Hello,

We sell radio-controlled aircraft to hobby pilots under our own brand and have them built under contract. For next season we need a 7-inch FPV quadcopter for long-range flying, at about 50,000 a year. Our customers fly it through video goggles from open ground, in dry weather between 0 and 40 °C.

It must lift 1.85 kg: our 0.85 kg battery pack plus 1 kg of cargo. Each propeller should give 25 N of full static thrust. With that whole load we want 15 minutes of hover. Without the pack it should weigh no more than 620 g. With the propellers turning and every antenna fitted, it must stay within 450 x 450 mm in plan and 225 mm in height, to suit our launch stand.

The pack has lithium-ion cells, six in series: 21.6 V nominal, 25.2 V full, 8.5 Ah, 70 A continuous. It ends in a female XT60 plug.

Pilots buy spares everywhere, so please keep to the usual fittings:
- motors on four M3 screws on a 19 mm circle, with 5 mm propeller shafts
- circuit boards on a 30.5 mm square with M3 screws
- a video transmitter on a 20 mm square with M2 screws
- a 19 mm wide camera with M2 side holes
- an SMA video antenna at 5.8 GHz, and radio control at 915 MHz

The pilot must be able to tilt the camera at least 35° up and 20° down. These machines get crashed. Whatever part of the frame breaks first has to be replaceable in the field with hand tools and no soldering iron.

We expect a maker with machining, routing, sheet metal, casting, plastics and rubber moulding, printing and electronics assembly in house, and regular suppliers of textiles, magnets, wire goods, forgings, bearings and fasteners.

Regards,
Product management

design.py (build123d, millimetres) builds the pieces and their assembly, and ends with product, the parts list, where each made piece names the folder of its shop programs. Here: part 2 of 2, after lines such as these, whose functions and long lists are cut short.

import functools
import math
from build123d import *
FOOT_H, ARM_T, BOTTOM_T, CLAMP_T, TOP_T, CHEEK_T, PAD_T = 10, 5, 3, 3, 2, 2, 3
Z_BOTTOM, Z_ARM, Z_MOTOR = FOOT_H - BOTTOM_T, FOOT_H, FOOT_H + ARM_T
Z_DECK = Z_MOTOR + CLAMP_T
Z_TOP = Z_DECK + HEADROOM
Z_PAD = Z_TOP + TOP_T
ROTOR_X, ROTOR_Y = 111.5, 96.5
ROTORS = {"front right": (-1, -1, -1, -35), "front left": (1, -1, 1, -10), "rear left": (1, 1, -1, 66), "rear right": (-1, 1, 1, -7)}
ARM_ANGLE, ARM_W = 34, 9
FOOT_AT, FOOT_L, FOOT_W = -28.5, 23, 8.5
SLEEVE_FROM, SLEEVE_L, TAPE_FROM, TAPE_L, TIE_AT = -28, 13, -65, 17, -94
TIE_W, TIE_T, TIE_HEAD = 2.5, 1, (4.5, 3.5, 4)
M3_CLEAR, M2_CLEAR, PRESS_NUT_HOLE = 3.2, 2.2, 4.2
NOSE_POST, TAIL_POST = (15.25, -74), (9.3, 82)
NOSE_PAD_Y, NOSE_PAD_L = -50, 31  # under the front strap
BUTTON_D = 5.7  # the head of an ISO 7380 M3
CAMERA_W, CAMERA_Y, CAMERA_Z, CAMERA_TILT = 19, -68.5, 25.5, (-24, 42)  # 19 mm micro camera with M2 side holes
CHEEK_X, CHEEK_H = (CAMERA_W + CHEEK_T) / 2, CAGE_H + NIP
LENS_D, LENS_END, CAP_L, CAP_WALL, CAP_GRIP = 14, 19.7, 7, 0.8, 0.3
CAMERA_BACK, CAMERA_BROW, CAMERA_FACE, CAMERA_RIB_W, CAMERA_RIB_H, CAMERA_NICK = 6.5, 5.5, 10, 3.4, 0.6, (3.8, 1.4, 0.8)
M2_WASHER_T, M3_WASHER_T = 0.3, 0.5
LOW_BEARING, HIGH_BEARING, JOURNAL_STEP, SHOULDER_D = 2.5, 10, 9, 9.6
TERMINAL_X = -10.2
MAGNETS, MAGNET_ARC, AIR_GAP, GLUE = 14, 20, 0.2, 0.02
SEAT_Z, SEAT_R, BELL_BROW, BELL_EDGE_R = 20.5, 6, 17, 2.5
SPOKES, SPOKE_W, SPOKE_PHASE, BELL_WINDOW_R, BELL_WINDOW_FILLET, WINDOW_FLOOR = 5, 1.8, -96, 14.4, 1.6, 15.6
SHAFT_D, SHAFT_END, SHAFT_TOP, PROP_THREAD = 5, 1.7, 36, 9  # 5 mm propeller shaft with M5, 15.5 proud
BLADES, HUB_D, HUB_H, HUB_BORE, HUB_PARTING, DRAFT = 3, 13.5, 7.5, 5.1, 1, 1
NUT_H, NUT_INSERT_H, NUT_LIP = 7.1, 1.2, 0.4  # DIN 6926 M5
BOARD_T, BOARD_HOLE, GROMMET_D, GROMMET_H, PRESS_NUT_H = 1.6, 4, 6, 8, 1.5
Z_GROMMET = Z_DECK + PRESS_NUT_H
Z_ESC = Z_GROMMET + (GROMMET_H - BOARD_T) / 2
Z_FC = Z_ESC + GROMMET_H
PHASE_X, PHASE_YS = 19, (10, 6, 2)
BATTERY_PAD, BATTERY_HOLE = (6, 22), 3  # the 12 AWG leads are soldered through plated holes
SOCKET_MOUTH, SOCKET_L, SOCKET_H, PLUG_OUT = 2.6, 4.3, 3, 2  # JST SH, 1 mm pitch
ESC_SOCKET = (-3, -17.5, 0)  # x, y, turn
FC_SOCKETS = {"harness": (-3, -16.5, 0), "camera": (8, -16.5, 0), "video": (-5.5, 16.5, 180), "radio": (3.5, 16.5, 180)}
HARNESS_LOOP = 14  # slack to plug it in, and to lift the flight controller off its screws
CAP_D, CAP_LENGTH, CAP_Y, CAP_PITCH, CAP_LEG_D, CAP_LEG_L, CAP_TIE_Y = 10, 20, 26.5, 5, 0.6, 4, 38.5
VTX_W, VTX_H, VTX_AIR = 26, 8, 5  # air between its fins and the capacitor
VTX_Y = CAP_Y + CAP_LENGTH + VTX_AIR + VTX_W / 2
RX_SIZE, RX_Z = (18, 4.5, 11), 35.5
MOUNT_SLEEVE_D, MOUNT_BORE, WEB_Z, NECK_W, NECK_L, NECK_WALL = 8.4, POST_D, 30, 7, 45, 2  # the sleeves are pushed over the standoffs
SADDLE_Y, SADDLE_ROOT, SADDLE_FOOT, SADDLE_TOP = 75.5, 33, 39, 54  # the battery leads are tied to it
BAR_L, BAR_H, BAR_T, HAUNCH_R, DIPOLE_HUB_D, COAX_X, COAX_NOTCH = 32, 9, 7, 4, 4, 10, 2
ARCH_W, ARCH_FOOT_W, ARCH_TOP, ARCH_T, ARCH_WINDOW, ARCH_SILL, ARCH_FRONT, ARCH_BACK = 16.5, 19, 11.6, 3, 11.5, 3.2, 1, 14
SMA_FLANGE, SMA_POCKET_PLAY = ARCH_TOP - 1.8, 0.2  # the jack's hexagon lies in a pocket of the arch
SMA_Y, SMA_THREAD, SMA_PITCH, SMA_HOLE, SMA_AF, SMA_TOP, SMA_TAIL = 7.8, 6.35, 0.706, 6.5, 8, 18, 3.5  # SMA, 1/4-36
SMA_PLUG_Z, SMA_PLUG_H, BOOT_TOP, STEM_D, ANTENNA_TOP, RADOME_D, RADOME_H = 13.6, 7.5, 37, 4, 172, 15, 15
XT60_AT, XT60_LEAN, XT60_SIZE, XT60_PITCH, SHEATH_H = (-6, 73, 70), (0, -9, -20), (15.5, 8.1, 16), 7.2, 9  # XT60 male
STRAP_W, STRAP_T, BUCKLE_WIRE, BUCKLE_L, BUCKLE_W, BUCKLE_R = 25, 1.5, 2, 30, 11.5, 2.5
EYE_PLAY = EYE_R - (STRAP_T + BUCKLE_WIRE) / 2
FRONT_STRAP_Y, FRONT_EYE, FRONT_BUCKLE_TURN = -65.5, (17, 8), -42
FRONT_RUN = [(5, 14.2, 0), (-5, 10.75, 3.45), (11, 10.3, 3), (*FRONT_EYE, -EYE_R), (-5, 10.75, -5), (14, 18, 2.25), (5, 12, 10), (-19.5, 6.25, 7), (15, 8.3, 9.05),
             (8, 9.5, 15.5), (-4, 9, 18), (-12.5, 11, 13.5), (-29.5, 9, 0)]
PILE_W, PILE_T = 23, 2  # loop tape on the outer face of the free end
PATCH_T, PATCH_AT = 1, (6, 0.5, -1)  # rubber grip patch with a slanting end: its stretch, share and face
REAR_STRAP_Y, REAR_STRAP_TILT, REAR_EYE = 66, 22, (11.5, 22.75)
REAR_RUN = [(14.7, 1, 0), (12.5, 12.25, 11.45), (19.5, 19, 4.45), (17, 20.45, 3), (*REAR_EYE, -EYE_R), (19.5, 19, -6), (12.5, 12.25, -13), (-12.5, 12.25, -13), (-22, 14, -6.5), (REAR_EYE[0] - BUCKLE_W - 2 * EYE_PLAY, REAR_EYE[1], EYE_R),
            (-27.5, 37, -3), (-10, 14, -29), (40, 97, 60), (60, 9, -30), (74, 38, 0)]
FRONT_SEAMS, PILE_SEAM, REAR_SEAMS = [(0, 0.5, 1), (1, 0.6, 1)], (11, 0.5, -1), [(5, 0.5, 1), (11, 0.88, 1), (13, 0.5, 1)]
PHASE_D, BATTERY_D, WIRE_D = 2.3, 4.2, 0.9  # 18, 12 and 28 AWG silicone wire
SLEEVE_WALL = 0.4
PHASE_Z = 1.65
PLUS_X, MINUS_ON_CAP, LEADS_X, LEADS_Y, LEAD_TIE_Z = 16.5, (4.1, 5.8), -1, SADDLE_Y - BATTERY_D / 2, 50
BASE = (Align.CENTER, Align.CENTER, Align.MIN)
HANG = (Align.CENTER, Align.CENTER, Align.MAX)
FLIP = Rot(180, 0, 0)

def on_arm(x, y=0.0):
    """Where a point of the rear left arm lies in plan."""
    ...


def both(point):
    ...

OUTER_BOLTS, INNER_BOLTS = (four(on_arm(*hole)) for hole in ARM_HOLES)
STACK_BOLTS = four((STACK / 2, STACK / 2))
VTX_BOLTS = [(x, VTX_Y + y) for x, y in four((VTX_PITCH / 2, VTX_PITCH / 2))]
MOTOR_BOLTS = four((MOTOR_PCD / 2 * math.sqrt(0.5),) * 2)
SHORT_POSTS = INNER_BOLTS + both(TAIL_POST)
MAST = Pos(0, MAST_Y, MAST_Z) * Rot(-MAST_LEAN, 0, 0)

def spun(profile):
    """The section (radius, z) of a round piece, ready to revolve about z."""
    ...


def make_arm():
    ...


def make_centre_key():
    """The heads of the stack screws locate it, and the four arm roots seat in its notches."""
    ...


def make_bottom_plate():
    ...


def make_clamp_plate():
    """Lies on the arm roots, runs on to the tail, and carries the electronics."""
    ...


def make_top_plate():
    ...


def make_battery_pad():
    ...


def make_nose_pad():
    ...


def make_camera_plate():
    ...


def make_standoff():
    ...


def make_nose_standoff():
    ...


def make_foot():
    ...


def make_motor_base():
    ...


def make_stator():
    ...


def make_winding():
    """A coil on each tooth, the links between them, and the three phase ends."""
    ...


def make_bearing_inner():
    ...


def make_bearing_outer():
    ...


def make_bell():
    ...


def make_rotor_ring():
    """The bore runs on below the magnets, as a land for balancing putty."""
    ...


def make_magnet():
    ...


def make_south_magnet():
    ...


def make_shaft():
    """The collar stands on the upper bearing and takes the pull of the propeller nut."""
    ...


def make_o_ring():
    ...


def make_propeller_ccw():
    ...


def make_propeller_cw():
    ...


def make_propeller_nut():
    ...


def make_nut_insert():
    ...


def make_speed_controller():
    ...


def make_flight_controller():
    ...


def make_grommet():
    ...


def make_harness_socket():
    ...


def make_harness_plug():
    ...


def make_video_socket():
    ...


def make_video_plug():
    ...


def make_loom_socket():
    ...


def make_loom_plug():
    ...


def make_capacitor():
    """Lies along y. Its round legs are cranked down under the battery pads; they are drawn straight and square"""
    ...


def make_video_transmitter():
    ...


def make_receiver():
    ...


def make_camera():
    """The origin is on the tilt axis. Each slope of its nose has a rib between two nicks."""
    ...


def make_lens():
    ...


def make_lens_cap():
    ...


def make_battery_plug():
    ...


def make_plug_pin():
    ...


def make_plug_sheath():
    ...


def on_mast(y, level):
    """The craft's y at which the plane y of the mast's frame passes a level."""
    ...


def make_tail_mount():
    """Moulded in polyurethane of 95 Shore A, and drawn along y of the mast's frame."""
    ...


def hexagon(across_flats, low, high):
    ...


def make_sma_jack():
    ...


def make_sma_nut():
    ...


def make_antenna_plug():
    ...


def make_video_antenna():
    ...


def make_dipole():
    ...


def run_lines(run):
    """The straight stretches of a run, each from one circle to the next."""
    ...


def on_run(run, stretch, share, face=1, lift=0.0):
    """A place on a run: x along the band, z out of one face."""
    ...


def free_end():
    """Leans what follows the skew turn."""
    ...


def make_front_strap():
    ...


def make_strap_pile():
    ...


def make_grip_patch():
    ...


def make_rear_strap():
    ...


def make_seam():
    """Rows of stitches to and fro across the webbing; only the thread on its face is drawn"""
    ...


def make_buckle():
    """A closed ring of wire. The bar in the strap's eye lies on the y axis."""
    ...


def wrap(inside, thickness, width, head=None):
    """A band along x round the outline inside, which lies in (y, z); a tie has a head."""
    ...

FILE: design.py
def arm_bundle():
    half, top = ARM_W / 2, ARM_T + PHASE_Z + PHASE_D / 2 + 0.1
    with BuildSketch(mode=Mode.PRIVATE) as section:
        Polygon((half, 0), (half, ARM_T), (1.5 * PHASE_D, top), (-1.5 * PHASE_D, top), (-half, ARM_T), (-half, 0), align=None)
        fillet(section.vertices().group_by(Axis.Y)[-1], 1)
    return section.sketch


def make_arm_tape():
    return wrap(arm_bundle(), 0.3, TAPE_L)


def make_arm_tie():
    return wrap(arm_bundle(), TIE_T, TIE_W, head=(-(ARM_W + TIE_T) / 2, ARM_T / 2))


def make_lead_sleeve():
    with BuildSketch(mode=Mode.PRIVATE) as section:
        SlotCenterToCenter(2 * PHASE_D, 2 * (PHASE_Z - SLEEVE_WALL))
    return wrap(section.sketch, SLEEVE_WALL, SLEEVE_L)


def make_capacitor_tie():
    can, lead = (0, 0, CAP_D / 2), (-MINUS_ON_CAP[0], MINUS_ON_CAP[1], BATTERY_D / 2)
    with BuildSketch(mode=Mode.PRIVATE) as section:
        Circle(CAP_D / 2)
        Rectangle(CAP_D, CAP_D / 2 + CLAMP_T, align=(Align.CENTER, Align.MAX))
        with Locations(lead[:2]):
            Circle(BATTERY_D / 2)
        Polygon(*[tuple(p)[:2] for line in run_lines([can, lead, can]) for p in line], align=None)
    return wrap(section.sketch, TIE_T, TIE_W, head=(-CAP_D / 2 - TIE_T / 2, -1))


def make_lead_tie():
    """Runs round the tail mount's neck and both battery leads."""
    half, back, r = NECK_W / 2 + 0.1, on_mast(BAR_T / 2, LEAD_TIE_Z + TIE_W / 2), BATTERY_D / 2
    run = [(half, back, 0), (-half, back, 0), (LEADS_X - r, LEADS_Y, r), (LEADS_X + r, LEADS_Y, r), (half, SADDLE_Y, 0)]
    with BuildSketch(mode=Mode.PRIVATE) as section:
        with Locations((LEADS_X, LEADS_Y)):
            SlotCenterToCenter(BATTERY_D, BATTERY_D)
        Polygon(*dict.fromkeys(tuple(p)[:2] for line in run_lines(run) for p in line), align=None)
    return wrap(section.sketch, TIE_T, TIE_W, head=(-half - TIE_T, back - TIE_HEAD[2]))


# Standard parts

@functools.cache
def button_screw(length):
    with BuildPart() as screw:
        revolve(spun([(0, -length), (1.15, -length), (1.5, 0.35 - length), (1.5, 0), (BUTTON_D / 2, 0), (BUTTON_D / 2, 0.25), (2.6, 0.7), (2, 1.25), (1.2, 1.65), (0, 1.65)]))
        add(hexagon(2, 0.6, 2), mode=Mode.SUBTRACT)
    return screw.part


@functools.cache
def m2_screw(length):
    with BuildPart() as screw:
        revolve(spun([(0, -length), (0.75, -length), (1, 0.25 - length), (1, 0), (1.9, 0), (1.9, 1.8), (1.75, 2), (0, 2)]))
        add(hexagon(1.5, 0.9, 2), mode=Mode.SUBTRACT)
    return screw.part


def make_press_nut():
    with BuildPart() as nut:
        Cylinder(3.15, PRESS_NUT_H, align=BASE)
        Cylinder(PRESS_NUT_HOLE / 2, 0.9, align=HANG)
        Hole(1.5)
    return nut.part


def make_stack_nut():
    with BuildPart() as nut:
        add(hexagon(5.5, 0, 2.4))
        Cylinder(2.6, 4, align=BASE)
        Hole(1.5)
    return nut.part


def flat_ring(outer, bore, thickness):
    with BuildPart() as ring:
        Cylinder(outer / 2, thickness, align=BASE)
        Hole(bore / 2)
    return ring.part


def make_shaft_washer():
    return flat_ring(7, M3_CLEAR, M3_WASHER_T)


def make_camera_washer():
    return flat_ring(5, M2_CLEAR, M2_WASHER_T)


# Cables

def cable(d, finish, corners, end_on="frame"):
    """A cable through corners, each bent at a little over three diameters."""
    corners = [Vector(c) for c in corners]
    ways = [(b - a).normalized() for a, b in zip(corners, corners[1:])]
    points = [(corners[0], ways[0])]
    for corner, before, after in zip(corners[1:], ways, ways[1:]):
        reach = 3.2 * d * math.tan(math.radians(before.get_angle(after)) / 2)
        points += [(corner - before * reach, before), (corner + after * reach, after)]
    points.append((corners[-1], ways[-1]))
    through = [["frame", [round(v, 2) for v in p], [round(v, 3) for v in way]] for p, way in points]
    through[-1][0] = end_on
    return {"d": d, "finish": f"{finish} rubber", "through": through}


def loom(colours, corners, end_on="frame"):
    """Wires side by side at the plug's 1 mm pitch; a corner's fourth number turns the ribbon about z."""
    return [cable(WIRE_D, colour, [Vector(c[:3]) + Vector(k - (len(colours) - 1) / 2, 0).rotate(Axis.Z, c[3] if len(c) > 3 else 0) for c in corners], end_on)
            for k, colour in enumerate(colours)]


def motor_leads(sx, sy):
    """Three leads along the arm, over the press nut and down the side of the speed controller."""
    low, high, leads = Z_MOTOR + PHASE_Z, Z_ESC + BOARD_T + PHASE_D / 2 + 0.05, []
    for k, (pad_y, shift, rise) in enumerate(zip((PHASE_YS[0], PHASE_YS[2], PHASE_YS[1]), (0, 0.5, 1), (0, 2.1, 0))):
        across, lane = (1 - k) * PHASE_D, PHASE_X + 0.7 + shift * PHASE_D
        turn = (lane - on_arm(0, across)[0]) / math.cos(math.radians(ARM_ANGLE))
        corners = [(*on_arm(TERMINAL_X - 0.7, across), low), (*on_arm(TIE_AT - 4, across), low), (*on_arm(turn, across), Z_DECK + 5.2 + rise), (lane, 24, high + rise)]
        corners += [(lane, pad_y + 3.2, high + rise), (PHASE_X + 0.7, pad_y, high)] if k else [(lane, pad_y, high)]
        leads.append(cable(PHASE_D, "black", [(sx * x, sy * y, z) for x, y, z in corners]))
    return leads


if __name__ == "__main__":
    def at(points, z):
        return [Pos(x, y, z) for x, y in points]

    def seat(place, z):
        return Pos(*place[:2], z + BOARD_T) * Rot(0, 0, place[2])

    def wire_end(place, z):
        return tuple((seat(place, z) * Pos(0, -SOCKET_MOUTH - PLUG_OUT, SOCKET_H / 2)).position)

    axes = [Pos(sx * ROTOR_X, sy * ROTOR_Y, Z_MOTOR) for sx, sy, *_ in ROTORS.values()]
    motors = [axis * Rot(0, 0, 90 - sx * 90 + sx * sy * ARM_ANGLE) for axis, (sx, sy, *_) in zip(axes, ROTORS.values())]
    # one arm serves all four corners: two lie turned over
    arms = [motor * (Pos(0, 0, -ARM_T) if sx * sy > 0 else FLIP) for motor, (sx, sy, *_) in zip(motors, ROTORS.values())]
    props = {hand: [axis * Pos(0, 0, SEAT_Z) * Rot(0, 0, angle) for axis, (*_, h, angle) in zip(axes, ROTORS.values()) if h == hand] for hand in (1, -1)}
    pivot, sma = Pos(0, CAMERA_Y, CAMERA_Z), MAST * Pos(0, SMA_Y)
    cheek_faces = [pivot * Rot(0, side * 90, 0) * Pos(0, 0, CAMERA_W / 2 + CHEEK_T) for side in (-1, 1)]
    xt60 = Pos(*XT60_AT) * Rot(*XT60_LEAN)
    front_strap = Pos(0, FRONT_STRAP_Y, Z_TOP)
    rear_strap = Pos(0, REAR_STRAP_Y, Z_TOP) * Rot(REAR_STRAP_TILT, 0, 0) * Pos(0, -STRAP_W)
    harness_seats = [seat(ESC_SOCKET, Z_ESC), seat(FC_SOCKETS["harness"], Z_FC)]
    loom_seats, video_seat = [seat(FC_SOCKETS[name], Z_FC) for name in ("camera", "radio")], seat(FC_SOCKETS["video"], Z_FC)
    north, south = ([axis * Rot(0, 0, SPOKE_PHASE + k * 360 / MAGNETS - MAGNET_ARC / 2) for axis in axes for k in range(first, MAGNETS, 2)] for first in (0, 1))
    seams = [*[front_strap * on_run(FRONT_RUN, *place, STRAP_T / 2) for place in FRONT_SEAMS], front_strap * free_end() * on_run(FRONT_RUN, *PILE_SEAM, STRAP_T / 2 + PILE_T),
             *[rear_strap * on_run(REAR_RUN, *place, STRAP_T / 2) for place in REAR_SEAMS]]
    sewn = ["Front strap-1"] * len(FRONT_SEAMS) + ["Strap pile-1"] + ["Rear strap-1"] * len(REAR_SEAMS)
    rx_y = TAIL_POST[1] + MOUNT_SLEEVE_D / 2 + RX_SIZE[1] / 2

    arm, foot, cheek, post, nose_post, press_nut = make_arm(), make_foot(), make_camera_plate(), make_standoff(), make_nose_standoff(), make_press_nut()
    base, stator, winding, inner, outer = make_motor_base(), make_stator(), make_winding(), make_bearing_inner(), make_bearing_outer()
    bell, ring, magnet, shaft, o_ring, washer = make_bell(), make_rotor_ring(), make_magnet(), make_shaft(), make_o_ring(), make_shaft_washer()
    ccw, cw, nut, insert = make_propeller_ccw(), make_propeller_cw(), make_propeller_nut(), make_nut_insert()
    grommet, stack_nut, pin, buckle, seam, south_magnet = make_grommet(), make_stack_nut(), make_plug_pin(), make_buckle(), make_seam(), make_south_magnet()
    harness_socket, harness_plug, loom_socket, loom_plug = make_harness_socket(), make_harness_plug(), make_loom_socket(), make_loom_plug()
    sleeve, tape, tie, camera_washer = make_lead_sleeve(), make_arm_tape(), make_arm_tie(), make_camera_washer()

    assembly = Compound(children=[
        Pos(0, 0, Z_BOTTOM) * make_bottom_plate(),  # Bottom plate-1
        Pos(0, 0, Z_ARM) * make_centre_key(),  # Centre key-1
        *[place * arm for place in arms],  # Arm
        Pos(0, 0, Z_MOTOR) * make_clamp_plate(),  # Clamp plate-1
        *[place * press_nut for place in at(OUTER_BOLTS + STACK_BOLTS, Z_DECK)],  # Press nut
        *[place * FLIP * button_screw(25) for place in at(STACK_BOLTS, Z_MOTOR)],  # Stack screw
        *[place * FLIP * button_screw(14) for place in at(OUTER_BOLTS, Z_BOTTOM)],  # Arm screw
        *[place * FLIP * button_screw(16) for place in at(INNER_BOLTS, Z_BOTTOM)],  # Root screw
        *[place * post for place in at(SHORT_POSTS, Z_DECK)],  # Standoff
        *[place * nose_post for place in at(both(NOSE_POST), Z_ARM)],  # Nose standoff
        *[place * FLIP * button_screw(8) for place in at(both(TAIL_POST), Z_MOTOR) + at(both(NOSE_POST), Z_BOTTOM)],  # Frame screw
        *[place * button_screw(8) for place in at(SHORT_POSTS + both(NOSE_POST), Z_PAD)],  # Frame screw
        Pos(0, 0, Z_TOP) * make_top_plate(),  # Top plate-1
        Pos(0, 0, Z_PAD) * make_battery_pad(),  # Battery pad-1
        Pos(0, NOSE_PAD_Y, Z_PAD) * make_nose_pad(),  # Nose pad-1
        *[motor * Pos(FOOT_AT, 0, -Z_MOTOR) * foot for motor in motors],  # Foot
        *[motor * base for motor in motors],  # Motor base
        *[motor * place * FLIP * button_screw(8) for motor in motors for place in at(MOTOR_BOLTS, -ARM_T)],  # Motor screw
        *[motor * stator for motor in motors],  # Stator
        *[motor * winding for motor in motors],  # Winding
        *[axis * Pos(0, 0, z) * outer for axis in axes for z in (LOW_BEARING, HIGH_BEARING)],  # Bearing outer ring
        *[axis * Pos(0, 0, z) * inner for axis in axes for z in (LOW_BEARING, HIGH_BEARING)],  # Bearing inner ring
        *[axis * shaft for axis in axes],  # Shaft
        *[axis * Rot(0, 0, SPOKE_PHASE) * bell for axis in axes],  # Bell
        *[axis * ring for axis in axes],  # Rotor ring
        *[place * magnet for place in north],  # Magnet
        *[place * south_magnet for place in south],  # South magnet
        *[axis * Pos(0, 0, (SHAFT_END + LOW_BEARING) / 2) * o_ring for axis in axes],  # O-ring
        *[axis * Pos(0, 0, SHAFT_END) * FLIP * washer for axis in axes],  # Shaft washer
        *[axis * Pos(0, 0, SHAFT_END - M3_WASHER_T) * FLIP * button_screw(6) for axis in axes],  # Shaft screw
        *[place * cw for place in props[-1]],  # Propeller CW
        *[place * ccw for place in props[1]],  # Propeller CCW
        *[axis * Pos(0, 0, SEAT_Z + HUB_H) * nut for axis in axes],  # Propeller nut
        *[axis * Pos(0, 0, SEAT_Z + HUB_H) * insert for axis in axes],  # Nut insert
        *[motor * Pos(SLEEVE_FROM + SLEEVE_L / 2, 0, PHASE_Z) * sleeve for motor in motors],  # Lead sleeve
        *[motor * Pos(TAPE_FROM + TAPE_L / 2, 0, -ARM_T) * tape for motor in motors],  # Arm tape
        *[motor * Pos(TIE_AT, 0, -ARM_T) * Rot(0, 0, 90 - 90 * sx * sy) * tie for motor, (sx, sy, *_) in zip(motors, ROTORS.values())],  # Arm tie
        Pos(0, 0, Z_ESC) * make_speed_controller(),  # Speed controller-1
        Pos(0, 0, Z_FC) * make_flight_controller(),  # Flight controller-1
        *[place * grommet for z in (Z_GROMMET, Z_GROMMET + GROMMET_H) for place in at(STACK_BOLTS, z)],  # Grommet
        *[place * stack_nut for place in at(STACK_BOLTS, Z_GROMMET + 2 * GROMMET_H)],  # Stack nut
        *[place * harness_socket for place in harness_seats],  # Harness socket
        *[place * harness_plug for place in harness_seats],  # Harness plug
        *[place * loom_socket for place in loom_seats],  # Loom socket
        *[place * loom_plug for place in loom_seats],  # Loom plug
        video_seat * make_video_socket(),  # Video socket-1
        video_seat * make_video_plug(),  # Video plug-1
        Pos(0, CAP_Y, Z_DECK + CAP_D / 2) * make_capacitor(),  # Capacitor-1
        Pos(0, CAP_TIE_Y, Z_DECK + CAP_D / 2) * Rot(0, 0, 90) * make_capacitor_tie(),  # Capacitor tie-1
        Plane((0, 0, LEAD_TIE_Z), x_dir=(0, 0, 1), z_dir=(0, 1, 0)).location * make_lead_tie(),  # Lead tie-1
        Pos(0, VTX_Y, Z_DECK) * make_video_transmitter(),  # Video transmitter-1
        *[place * FLIP * m2_screw(6) for place in at(VTX_BOLTS, Z_MOTOR)],  # Transmitter screw
        *[Plane.YZ.offset(x - CHEEK_T / 2).location * Pos(0, Z_ARM) * cheek for x in (-CHEEK_X, CHEEK_X)],  # Camera plate
        pivot * make_camera(),  # Camera-1
        pivot * make_lens(),  # Lens-1
        pivot * make_lens_cap(),  # Lens cap-1
        *[place * camera_washer for place in cheek_faces],  # Camera washer
        *[place * Pos(0, 0, M2_WASHER_T) * m2_screw(6) for place in cheek_faces],  # Camera screw
        MAST * make_tail_mount(),  # Tail mount-1
        Pos(0, rx_y, RX_Z) * make_receiver(),  # Receiver-1
        MAST * make_dipole(),  # Dipole-1
        sma * make_sma_jack(),  # SMA jack-1
        sma * make_sma_nut(),  # SMA nut-1
        sma * make_antenna_plug(),  # Antenna plug-1
        sma * make_video_antenna(),  # Video antenna-1
        xt60 * make_battery_plug(),  # Battery plug-1
        *[xt60 * place * pin for place in at(both((XT60_PITCH / 2, 0)), 0)],  # Plug pin
        xt60 * make_plug_sheath(),  # Plug sheath-1
        front_strap * make_front_strap(),  # Front strap-1
        front_strap * free_end() * make_strap_pile(),  # Strap pile-1
        front_strap * on_run(FRONT_RUN, *PATCH_AT, STRAP_T / 2) * make_grip_patch(),  # Grip patch-1
        rear_strap * make_rear_strap(),  # Rear strap-1
        *[place * seam for place in seams],  # Seam
        front_strap * Pos(FRONT_EYE[0] + EYE_PLAY, STRAP_W / 2, FRONT_EYE[1]) * Rot(0, -FRONT_BUCKLE_TURN, 0) * buckle,  # Buckle-1
        rear_strap * Pos(REAR_EYE[0] - EYE_PLAY, STRAP_W / 2, REAR_EYE[1]) * Rot(0, 180, 0) * buckle,  # Buckle-2
    ])

    def copies(name, first, last=None):
        return [f"{name}-{k}" for k in range(first, (last or first) + 1)]

    def put(names, way, travel=30):
        return {"put": names, "from": list(way), "travel": travel}

    def wound(names, how="wound"):
        return {"put": names, "in_place": how}

    def made(name, material, finish, **more):
        return {name: {"folder": name.lower().replace(" ", "_"), "material": material, "finish": finish, **more}}

    def bought(name, what, finish, material, grams, **more):
        return {name: {"bought": what, "finish": finish, "material": material, "grams": grams, **more}}

    def thread(d, pitch, start, end, male=False):
        return {"male": male, "d": d, "pitch": pitch, "from": list(start), "to": list(end)}

    UP, DOWN = (0, 0, 1), (0, 0, -1)
    along_mast, behind_mast = (tuple((MAST * Pos(way)).position - MAST.position) for way in ((0, 0, 1), (0, 1, 0)))
    LAMINATE, CARBON, BLACK_STEEL = "phenolic laminate", "#1c1c1e plastic", "blackened steel"
    STATOR_UNIT, CAMERA_UNIT = "wound 2507 stator, 12 slots, 1300 rpm/V, 25 V 45 A", "micro FPV camera 19 mm, 5 V 1 W"
    ANTENNA_UNIT, XT60_UNIT, NUT_UNIT = "5.8 GHz antenna, 160 mm, SMA", "XT60H male plug, 60 A", "flanged nyloc lock nut M5"
    rotor_props = ["Propeller CW-1", "Propeller CCW-1", "Propeller CW-2", "Propeller CCW-2"]

    bodies, joins, rotor_order = {"frame": ["Bottom plate-1"]}, [], []
    for n, (name, prop) in enumerate(zip(ROTORS, rotor_props), 1):
        magnets = [m for pole in ("Magnet", "South magnet") for m in copies(pole, MAGNETS // 2 * (n - 1) + 1, MAGNETS // 2 * n)]
        low, high = 2 * n - 1, 2 * n
        bodies[f"{name} rotor"] = [f"{piece}-{n}" for piece in ("Bell", "Shaft", "Rotor ring", "O-ring", "Shaft washer", "Shaft screw", "Propeller nut", "Nut insert")] \
            + [prop, *magnets, *copies("Bearing inner ring", low, high)]
        joins += [[f"Stator-{n}", f"Motor base-{n}", "glue"], [f"Shaft-{n}", f"Bell-{n}", "press"], [f"Rotor ring-{n}", f"Bell-{n}", "glue"],
                  [f"Shaft screw-{n}", f"Shaft-{n}", "glue"], *[[screw, f"Motor base-{n}", "glue"] for screw in copies("Motor screw", 4 * n - 3, 4 * n)],  # thread lock
                  *[[m, f"Rotor ring-{n}", "glue"] for m in magnets], [f"Bearing outer ring-{low}", f"Motor base-{n}", "press"],
                  [f"Bearing inner ring-{high}", f"Shaft-{n}", "press"], [f"Bearing outer ring-{high}", f"Motor base-{n}", "glue"],  # retaining compound
                  [f"Foot-{n}", f"Arm-{n}", "glue"], [f"Arm tape-{n}", f"Arm-{n}", "glue"], [f"Arm tie-{n}", f"Arm-{n}", "tie"]]
        rotor_order += [
            # once its glue has cured, the rotor is balanced to G6.3 with a dab of putty below the magnets, which isn't drawn
            {"group": f"rotor {n}", "steps": [{"put": [f"Bell-{n}"]}, put([f"Shaft-{n}"], DOWN), put([f"Bearing outer ring-{high}", f"Bearing inner ring-{high}"], DOWN),
                                              put([f"Rotor ring-{n}"], DOWN), put(magnets, DOWN)]},
            {"group": f"motor {n}", "steps": [
                {"put": [f"Motor base-{n}"]}, put([f"Bearing outer ring-{low}", f"Bearing inner ring-{low}"], DOWN),
                put([f"Stator-{n}", f"Winding-{n}"], UP), put([f"@rotor {n}"], UP), put([f"O-ring-{n}"], DOWN), put([f"Shaft washer-{n}"], DOWN), put([f"Shaft screw-{n}"], DOWN)]},
            put([f"@motor {n}"], UP), put(copies("Motor screw", 4 * n - 3, 4 * n), DOWN)]

    locked = [(copies("Arm screw", 1, 4), copies("Press nut", 1, 4)), (copies("Root screw", 1, 4), copies("Standoff", 1, 4)),
              (copies("Frame screw", 1, 4), copies("Standoff", 5, 6) + copies("Nose standoff", 1, 2)),
              (copies("Frame screw", 5, 12), copies("Standoff", 1, 6) + copies("Nose standoff", 1, 2)),
              (copies("Transmitter screw", 1, 4), ["Video transmitter-1"] * 4), (["SMA nut-1"], ["SMA jack-1"])]
    fc_sockets = ["Harness socket-2", "Video socket-1", *copies("Loom socket", 1, 2)]
    lead_z, minus_z = Z_ESC + BOARD_T + BATTERY_D / 2 + 0.05, Z_DECK + CAP_D / 2 + MINUS_ON_CAP[1]
    # from above the transmitter, up through fork and tie, into the plug
    plus, minus = ([(LEADS_X + side * BATTERY_D / 2 + 0.8, LEADS_Y, 32), (LEADS_X + side * BATTERY_D / 2, LEADS_Y, LEAD_TIE_Z + 2.5),
                    *(tuple((xt60 * Pos(side * XT60_PITCH / 2, 0, z)).position) for z in (-SHEATH_H, -4))] for side in (-1, 1))
    esc_end, fc_end, camera_end, video_end, radio_end = wire_end(ESC_SOCKET, Z_ESC), *(wire_end(place, Z_FC) for place in FC_SOCKETS.values())
    loom_z, harness_y = fc_end[2], esc_end[1] - HARNESS_LOOP

    product = {
        "name": "7-inch long-range FPV quadcopter",
        "yearly": 50000,
        "pieces": {
            **{k: v for name in ("Arm", "Bottom plate", "Clamp plate", "Top plate", "Centre key", "Camera plate") for k, v in made(name, LAMINATE, CARBON).items()},
            **made("Standoff", "aluminium 6061-T6", "#1a1a1c anodised"),
            **made("Nose standoff", "aluminium 6061-T6", "#1a1a1c anodised"),
            **made("Foot", "foam", "black foam"),
            **made("Battery pad", "rubber", "black rubber"),
            **made("Nose pad", "rubber", "black rubber"),
            **made("Motor base", "aluminium 7075-T6", "#2e2b28 anodised"),
            **made("Bell", "aluminium 7075-T6", "#57504a anodised"),
            **made("Rotor ring", "mild steel S235", "#5e564e nickel"),
            **made("Shaft", "stainless steel 420", "stainless steel"),
            **made("Propeller CW", "PC", "#4a4744 clear plastic"),
            **made("Propeller CCW", "PC", "#4a4744 clear plastic"),
            **made("Speed controller", "FR4", "black plastic"),
            **made("Flight controller", "FR4", "black plastic"),
            **made("Tail mount", "TPU", "black plastic"),
            **made("Front strap", "fabric", "black fabric"),
            **made("Strap pile", "fabric", "#0c0c0e fabric"),
            **made("Grip patch", "rubber", "#383a36 rubber"),
            **made("Rear strap", "fabric", "black fabric"),
            **{name: {"bought": size, "finish": BLACK_STEEL} for name, size in (
                ("Stack screw", "ISO7380 M3x25"), ("Arm screw", "ISO7380 M3x14"), ("Root screw", "ISO7380 M3x16"), ("Frame screw", "ISO7380 M3x8"), ("Motor screw", "ISO7380 M3x8"),
                ("Shaft screw", "ISO7380 M3x6"), ("Camera screw", "ISO4762 M2x6"), ("Transmitter screw", "ISO4762 M2x6"), ("Stack nut", "ISO10511 M3"))},
            "Press nut": {"bought": "CLINCH M3"},
            "Shaft washer": {"bought": "ISO7089 M3"},
            "Camera washer": {"bought": "ISO7089 M2", "finish": BLACK_STEEL},
            "O-ring": {"bought": "ORING 5x1"},
            "Bearing inner ring": {"bought": "BEARING 685"},
            "Bearing outer ring": {"bought": "BEARING 685"},
            **bought("Stator", STATOR_UNIT, "#2f3a30 paint", "electrical steel M270-35A", 12),
            **bought("Winding", STATOR_UNIT, "copper", "copper", 8),
            **bought("Magnet", "N52H arc magnet 7 x 4.7 x 1.6, north pole inside", "nickel", "neodymium", 0.4),
            **bought("South magnet", "N52H arc magnet 7 x 4.7 x 1.6, south pole inside", "nickel", "neodymium", 0.4),
            **bought("Buckle", "butt-welded rectangular ring for 25 mm webbing, 2 mm hard-drawn wire", "stainless steel", "stainless steel 304", 1.9),
            **bought("Seam", "bonded nylon sewing thread, Tex 70", "#343436 fabric", "fabric", 0.02),
            **bought("Propeller nut", NUT_UNIT, BLACK_STEEL, "steel", 2, threads=[thread(5, 0.8, (0, 0, 0), (0, 0, NUT_H - NUT_LIP - NUT_INSERT_H))]),
            **bought("Nut insert", NUT_UNIT, "white plastic", "PA6", 0.03),
            **bought("Lead sleeve", "heat-shrink sleeve 6 mm", "black rubber", "rubber", 0.1),
            **bought("Arm tape", "cloth tape 17 mm", "black fabric", "fabric", 0.3),
            **bought("Arm tie", "cable tie 2.5 x 100", "black plastic", "PA6", 0.2),
            **bought("Capacitor tie", "cable tie 2.5 x 80", "black plastic", "PA6", 0.2),
            **bought("Lead tie", "cable tie 2.5 x 80", "black plastic", "PA6", 0.2),
            **bought("Grommet", "M3 board grommet 6 x 8.8", "#303030 rubber", "silicone", 0.15),
            **bought("Harness socket", "JST SM10B-SRSS-TB socket", "ivory plastic", "PA6", 0.2),
            **bought("Harness plug", "JST SHR-10V-S plug", "white plastic", "PA6", 0.1),
            **bought("Video socket", "JST SM06B-SRSS-TB socket", "ivory plastic", "PA6", 0.15),
            **bought("Video plug", "JST SHR-06V-S plug", "white plastic", "PA6", 0.07),
            **bought("Loom socket", "JST SM04B-SRSS-TB socket", "ivory plastic", "PA6", 0.1),

            **bought("Loom plug", "JST SHR-04V-S plug", "white plastic", "PA6", 0.05),
            **bought("Capacitor", "low-ESR electrolytic capacitor 1000 uF 35 V, 10 x 20", "black plastic", "aluminium", 3),
            **bought("Video transmitter", "5.8 GHz video transmitter with heat sink, pit mode and thermal cut-back, 9 to 36 V, 2.5 W output", "#1a1a1c anodised", "aluminium", 13,
                     threads=[thread(2, 0.4, (x, y - VTX_Y, 0), (x, y - VTX_Y, 4.5)) for x, y in VTX_BOLTS]),
            **bought("Receiver", "915 MHz radio receiver, sleeved, 5 V 0.5 W", "black plastic", "FR4", 1.5),
            **bought("Camera", CAMERA_UNIT, "#a9a9ad paint", "ABS", 6, threads=[thread(2, 0.4, (s * CAMERA_W / 2, 0, 0), (s * (CAMERA_W / 2 - 4), 0, 0)) for s in (1, -1)]),
            **bought("Lens", CAMERA_UNIT, "black plastic", "glass", 3),
            **bought("Lens cap", "lens cap 14 mm", "black rubber", "silicone", 0.4),
            **bought("Dipole", "915 MHz T-dipole antenna", "black plastic", "PVC", 4),
            **bought("SMA jack", "SMA bulkhead jack of the coaxial pigtail", "gold", "brass", 3, threads=[thread(SMA_THREAD, SMA_PITCH, (0, 0, SMA_TOP), (0, 0, SMA_FLANGE), True)]),
            **bought("SMA nut", "SMA nut 1/4-36", "gold", "brass", 0.3, threads=[thread(SMA_THREAD, SMA_PITCH, (0, 0, ARCH_TOP), (0, 0, ARCH_TOP + 1.6))]),
            **bought("Antenna plug", ANTENNA_UNIT, "gold", "brass", 3, threads=[thread(SMA_THREAD, SMA_PITCH, (0, 0, SMA_PLUG_Z), (0, 0, SMA_TOP))]),
            **bought("Video antenna", ANTENNA_UNIT, "black plastic", "PC-ABS", 10),
            **bought("Battery plug", XT60_UNIT, "#f0c020 plastic", "PA6", 1.5),
            **bought("Plug pin", XT60_UNIT, "gold", "brass", 1.1),
            **bought("Plug sheath", XT60_UNIT, "#2a2a2c plastic", "PA6", 0.8),
        },
        "bodies": {**bodies, "camera": ["Camera-1", "Lens-1", *copies("Camera screw", 1, 2), *copies("Camera washer", 1, 2)], "lens cap": ["Lens cap-1"]},
        "joins": [
            *joins,
            *[[press, "Clamp plate-1", "press"] for press in copies("Press nut", 1, 8)],
            *[[screw, holder, "glue"] for screws, holders in locked for screw, holder in zip(screws, holders)],  # thread lock
            # locked by a nylon patch on the thread, so that they can be eased to set the tilt and drawn tight again
            *[[screw, "Camera-1", "glue"] for screw in copies("Camera screw", 1, 2)],
            ["Battery pad-1", "Top plate-1", "glue"], ["Nose pad-1", "Top plate-1", "glue"], ["Dipole-1", "Tail mount-1", "snap"],
            ["Receiver-1", "Tail mount-1", "glue"],  # by double-sided foam tape
            ["Capacitor-1", "Speed controller-1", "solder"], ["Capacitor tie-1", "Capacitor-1", "tie"], ["Lead tie-1", "Tail mount-1", "tie"],
            ["Harness socket-1", "Speed controller-1", "solder"],
            *[[s, "Flight controller-1", "solder"] for s in fc_sockets],
            # the plugs hold by the friction of their contacts and side ribs, and pull out by hand
            *[[f"{kind} plug-{k}", f"{kind} socket-{k}", "press"] for kind, count in (("Harness", 2), ("Loom", 2), ("Video", 1)) for k in range(1, count + 1)],
            # a strap is threaded under the top plate and closes on itself by hook and loop; it slides until it is drawn tight on the pack
            ["Front strap-1", "Top plate-1", "tie"], ["Rear strap-1", "Top plate-1", "tie"],
            # its end is folded round the buckle's bar, laps back over 30 mm or more, and is sewn down
            ["Front strap-1", "Buckle-1", "tie"], ["Rear strap-1", "Buckle-2", "tie"],
            ["Strap pile-1", "Front strap-1", "sew"], ["Grip patch-1", "Front strap-1", "sew"],
            *[[name, cloth, "sew"] for name, cloth in zip(copies("Seam", 1, len(seams)), sewn)],
        ],
        "joints": [
            *[{"name": name, "type": "hinge", "on": "frame", "moves": f"{name} rotor", "at": list(axis.position), "axis": [0, 0, hand]}
              for axis, (name, (_, _, hand, _)) in zip(axes, ROTORS.items())],
            {"name": "camera tilt", "type": "hinge", "on": "frame", "moves": "camera", "at": list(pivot.position), "axis": [-1, 0, 0], "range": list(CAMERA_TILT),
             "holds_by": ["Camera-1", "Camera plate-1"]},
            {"name": "lens cap", "type": "slide", "on": "camera", "moves": "lens cap", "at": [0, CAMERA_Y - LENS_END, CAMERA_Z], "axis": [0, -1, 0], "range": [0, 25], "loose": True},
        ],
        # 1300 rpm/V gives 7.3 mN m an ampere: 19 A rated, 42 A peak; 21,500 rpm at full throttle
        "drives": [{"joint": name, "by": [f"Stator-{n}", f"Rotor ring-{n}"], "rated": 0.14, "peak": 0.3, "speed": 21500 * 6} for n, name in enumerate(ROTORS, 1)],
        "balances": True,
        "tools": [{"on": "Top plate-1", "at": [0, 0, Z_PAD + PAD_T], "payload_kg": 1.85}],  # the 0.85 kg pack and 1 kg of cargo
        # Rails
        #   VBAT   6S2P 8.5 Ah pack, 21.6 V (25.2 V full), 70 A: speed controller, capacitor, flight controller, video transmitter
        #          a loaded hover takes about 22 A, and four motors at their rated 19 A (12.5 V) take 44 to 53 A; 40 V MOSFETs lie behind a suppressor diode
        #          by the shunt's signal the flight controller holds the pack's current to the XT60's 60 A, and lets the 168 A peak pass for 2 s at a time
        #          there is no fuse, and the pack is charged off the craft
        #   9 V    converter on the speed controller, 0.1 A: its four gate drivers
        #   5 V    converter on the flight controller, 2 A, or USB, each behind its own diode: camera, receiver
        #   3.3 V  a regulator on each board, 0.1 and 0.6 A: processors, gyro, barometer, display chip, card
        # Loads
        #   each motor: its own bridge of six MOSFETs, by three 18 AWG leads; back-EMF on the same leads stands for an encoder
        #   speed controller: four throttle signals and the shunt's current signal by the ten-wire harness, whose last wire is spare;
        #          its two wires a pole take 1.5 A at most to the flight controller
        #   camera, receiver: a four-wire loom each from the flight controller, with 5 V and ground on the same pins
        #   video transmitter: a six-wire loom from the flight controller, 0.84 A at most; it stays in pit mode until the propellers turn and cool it
        #   stop: the radio's disarm command or a lost link; pulling the XT60 isolates
        "cables": [
            *[lead for sx, sy, *_ in ROTORS.values() for lead in motor_leads(sx, sy)],
            cable(BATTERY_D, "#d8381e", [(-BATTERY_PAD[0], BATTERY_PAD[1], lead_z), (-PLUS_X, 26.3, lead_z + 1.5), (-PLUS_X, 47, 29.5), *plus]),
            cable(BATTERY_D, "black", [(BATTERY_PAD[0] - 0.8, BATTERY_PAD[1], lead_z), (MINUS_ON_CAP[0], 25.8, minus_z), (MINUS_ON_CAP[0], 44, minus_z), (1.5, 55, 31.5), *minus]),
            *loom(["red", "red", "black", "black", "yellow", "white", "white", "white", "white", "green"],
                  [esc_end, (0, harness_y, esc_end[2]), (0, harness_y, loom_z), fc_end]),
            *loom(["red", "black", "yellow", "blue"], [camera_end, (camera_end[0], -23.2, loom_z, -22), (3.5, -27.5, 36, -22), (3.5, -38, 36), (0, -48, 21), (0, -55, 29), (0, CAMERA_Y + CAMERA_BACK, 29)], "camera"),
            *loom(["yellow", "white", "red", "red", "black", "black"],
                  [video_end, (video_end[0], 22.5, loom_z), (-3.3, 28.5, loom_z), (-3.3, 32.5, loom_z), (-9, 44, 31), (-9, 47, 22.5), (-9, VTX_Y - VTX_W / 2, 22.5)]),
            *loom(["white", "green", "black", "red"], [radio_end, (radio_end[0], 31, loom_z), (9, 39.5, 32.8), (9, 45, 30), (9, 66, 30), (2.5, 76, 28), (2.5, 81, 25.5), (2.5, rx_y, 25.5), (2.5, rx_y, RX_Z - RX_SIZE[2] / 2)]),
            cable(1.8, "black", [(3, VTX_Y + VTX_W / 2, 22), (3, 92, 22), tuple((sma * Pos(0, 0, -17)).position), tuple((sma * Pos(0, 0, SMA_TAIL)).position)]),
            cable(1.4, "black", [tuple((MAST * Pos(COAX_X, 0, -BAR_H / 2 - 1)).position), tuple((MAST * Pos(COAX_X, 0, -21)).position), (7.5, rx_y + 0.5, RX_Z + RX_SIZE[2] / 2)]),
        ],
        "order": [
            # the centre joint is stacked upside down on the clamp plate; then each standoff is held by its flats while its screw is driven
            {"put": ["Clamp plate-1"]}, put(copies("Press nut", 1, 8), UP), put(copies("Stack screw", 1, 4), DOWN),
            put(["Centre key-1"], DOWN), put(copies("Arm", 1, 4), DOWN), put(["Bottom plate-1"], DOWN), put(copies("Arm screw", 1, 4), DOWN),
            put(copies("Standoff", 1, 4), UP), put(copies("Root screw", 1, 4), DOWN),
            put(copies("Standoff", 5, 6) + copies("Nose standoff", 1, 2), UP), put(copies("Frame screw", 1, 4), DOWN),
            *rotor_order,
            {"group": "power board", "steps": [{"put": ["Speed controller-1"]}, put(["Harness socket-1"], UP), put(["Capacitor-1"], DOWN), put(copies("Grommet", 1, 4), UP),
                                               put(["Harness plug-1"], (0, -1, 0), 5)]},
            put(["@power board"], UP), wound(["Capacitor tie-1"], "tied"),
            wound(copies("Lead sleeve", 1, 4), "threaded"), wound(copies("Arm tape", 1, 4)), wound(copies("Arm tie", 1, 4), "tied"), put(copies("Foot", 1, 4), DOWN),
            {"group": "control board", "steps": [{"put": ["Flight controller-1"]}, put(fc_sockets, UP), put(copies("Grommet", 5, 8), UP)]},
            put(["@control board"], UP), put(copies("Stack nut", 1, 4), UP),
            put(["Harness plug-2", "Loom plug-1"], (0, -1, 0), 3.5), put(["Video plug-1", "Loom plug-2"], (0, 1, 0), 3.5),
            put(["Video transmitter-1"], UP), put(copies("Transmitter screw", 1, 4), DOWN),
            {"group": "cage", "steps": [{"put": ["Camera-1", "Lens-1"]}, put(["Camera plate-1"], (-1, 0, 0)), put(["Camera plate-2"], (1, 0, 0)),
                                        put(["Camera washer-1"], (-1, 0, 0)), put(["Camera washer-2"], (1, 0, 0)), put(["Camera screw-1"], (-1, 0, 0)), put(["Camera screw-2"], (1, 0, 0))]},
            put(["@cage"], UP, 45),
            {"group": "tail", "steps": [{"put": ["Tail mount-1"]}, put(["SMA jack-1"], [-v for v in along_mast], 20), put(["SMA nut-1"], along_mast),
                                        put(["Dipole-1"], [-v for v in behind_mast]), put(["Receiver-1"], (0, 1, 0))]},
            put(["@tail"], UP),
            {"put": ["Top plate-1"], "path": [[0, 0, 3], [0, -20, 0], [0, 0, 50]]}, put(copies("Frame screw", 5, 12), UP), put(["Battery pad-1", "Nose pad-1"], UP),
            wound(["Lead tie-1"], "tied"),
            # each strap comes sewn, with all that it carries
            put(copies("Buckle", 1, 2), UP), wound(["Front strap-1"], "threaded"), wound(["Rear strap-1"], "threaded"),
            wound(["Strap pile-1", "Grip patch-1"], "threaded"), wound(copies("Seam", 1, len(seams)), "threaded"),
            put(["Battery plug-1", *copies("Plug pin", 1, 2), "Plug sheath-1"], UP), put(["Antenna plug-1", "Video antenna-1"], along_mast), put(["Lens cap-1"], (0, -1, 0)),
            *[{"put": [prop], "path": [[0, 0, SHAFT_TOP - SEAT_Z + 0.5], [sx * 90, 0, 0]]} for prop, (sx, *_) in zip(rotor_props, ROTORS.values())],
            *[put([f"Propeller nut-{n}", f"Nut insert-{n}"], UP) for n in range(1, 5)],
        ],
        "show": [
            {"move": {"lens cap": 25}, "seconds": 0.7},
            {"move": {"camera tilt": 30}, "seconds": 0.8},
            {"move": {name: 360 for name in ROTORS}, "seconds": 1.5},
            {"move": {name: 2520 for name in ROTORS}, "seconds": 3, "steady": True},
        ],
        "carries": [{"on": ["Battery pad-1", "Nose pad-1"], "newtons": 18}],
        "spec": {
            "grams": 550,
            "volts": 25.2,
            # full static thrust, and what it presses the payload down with
            "loads": [*[{"on": f"Shaft-{n}", "newtons": 25, "way": [0, 0, 1]} for n in range(1, 5)], {"on": "Top plate-1", "newtons": 78, "way": [0, 0, -1]}],
        },
    }
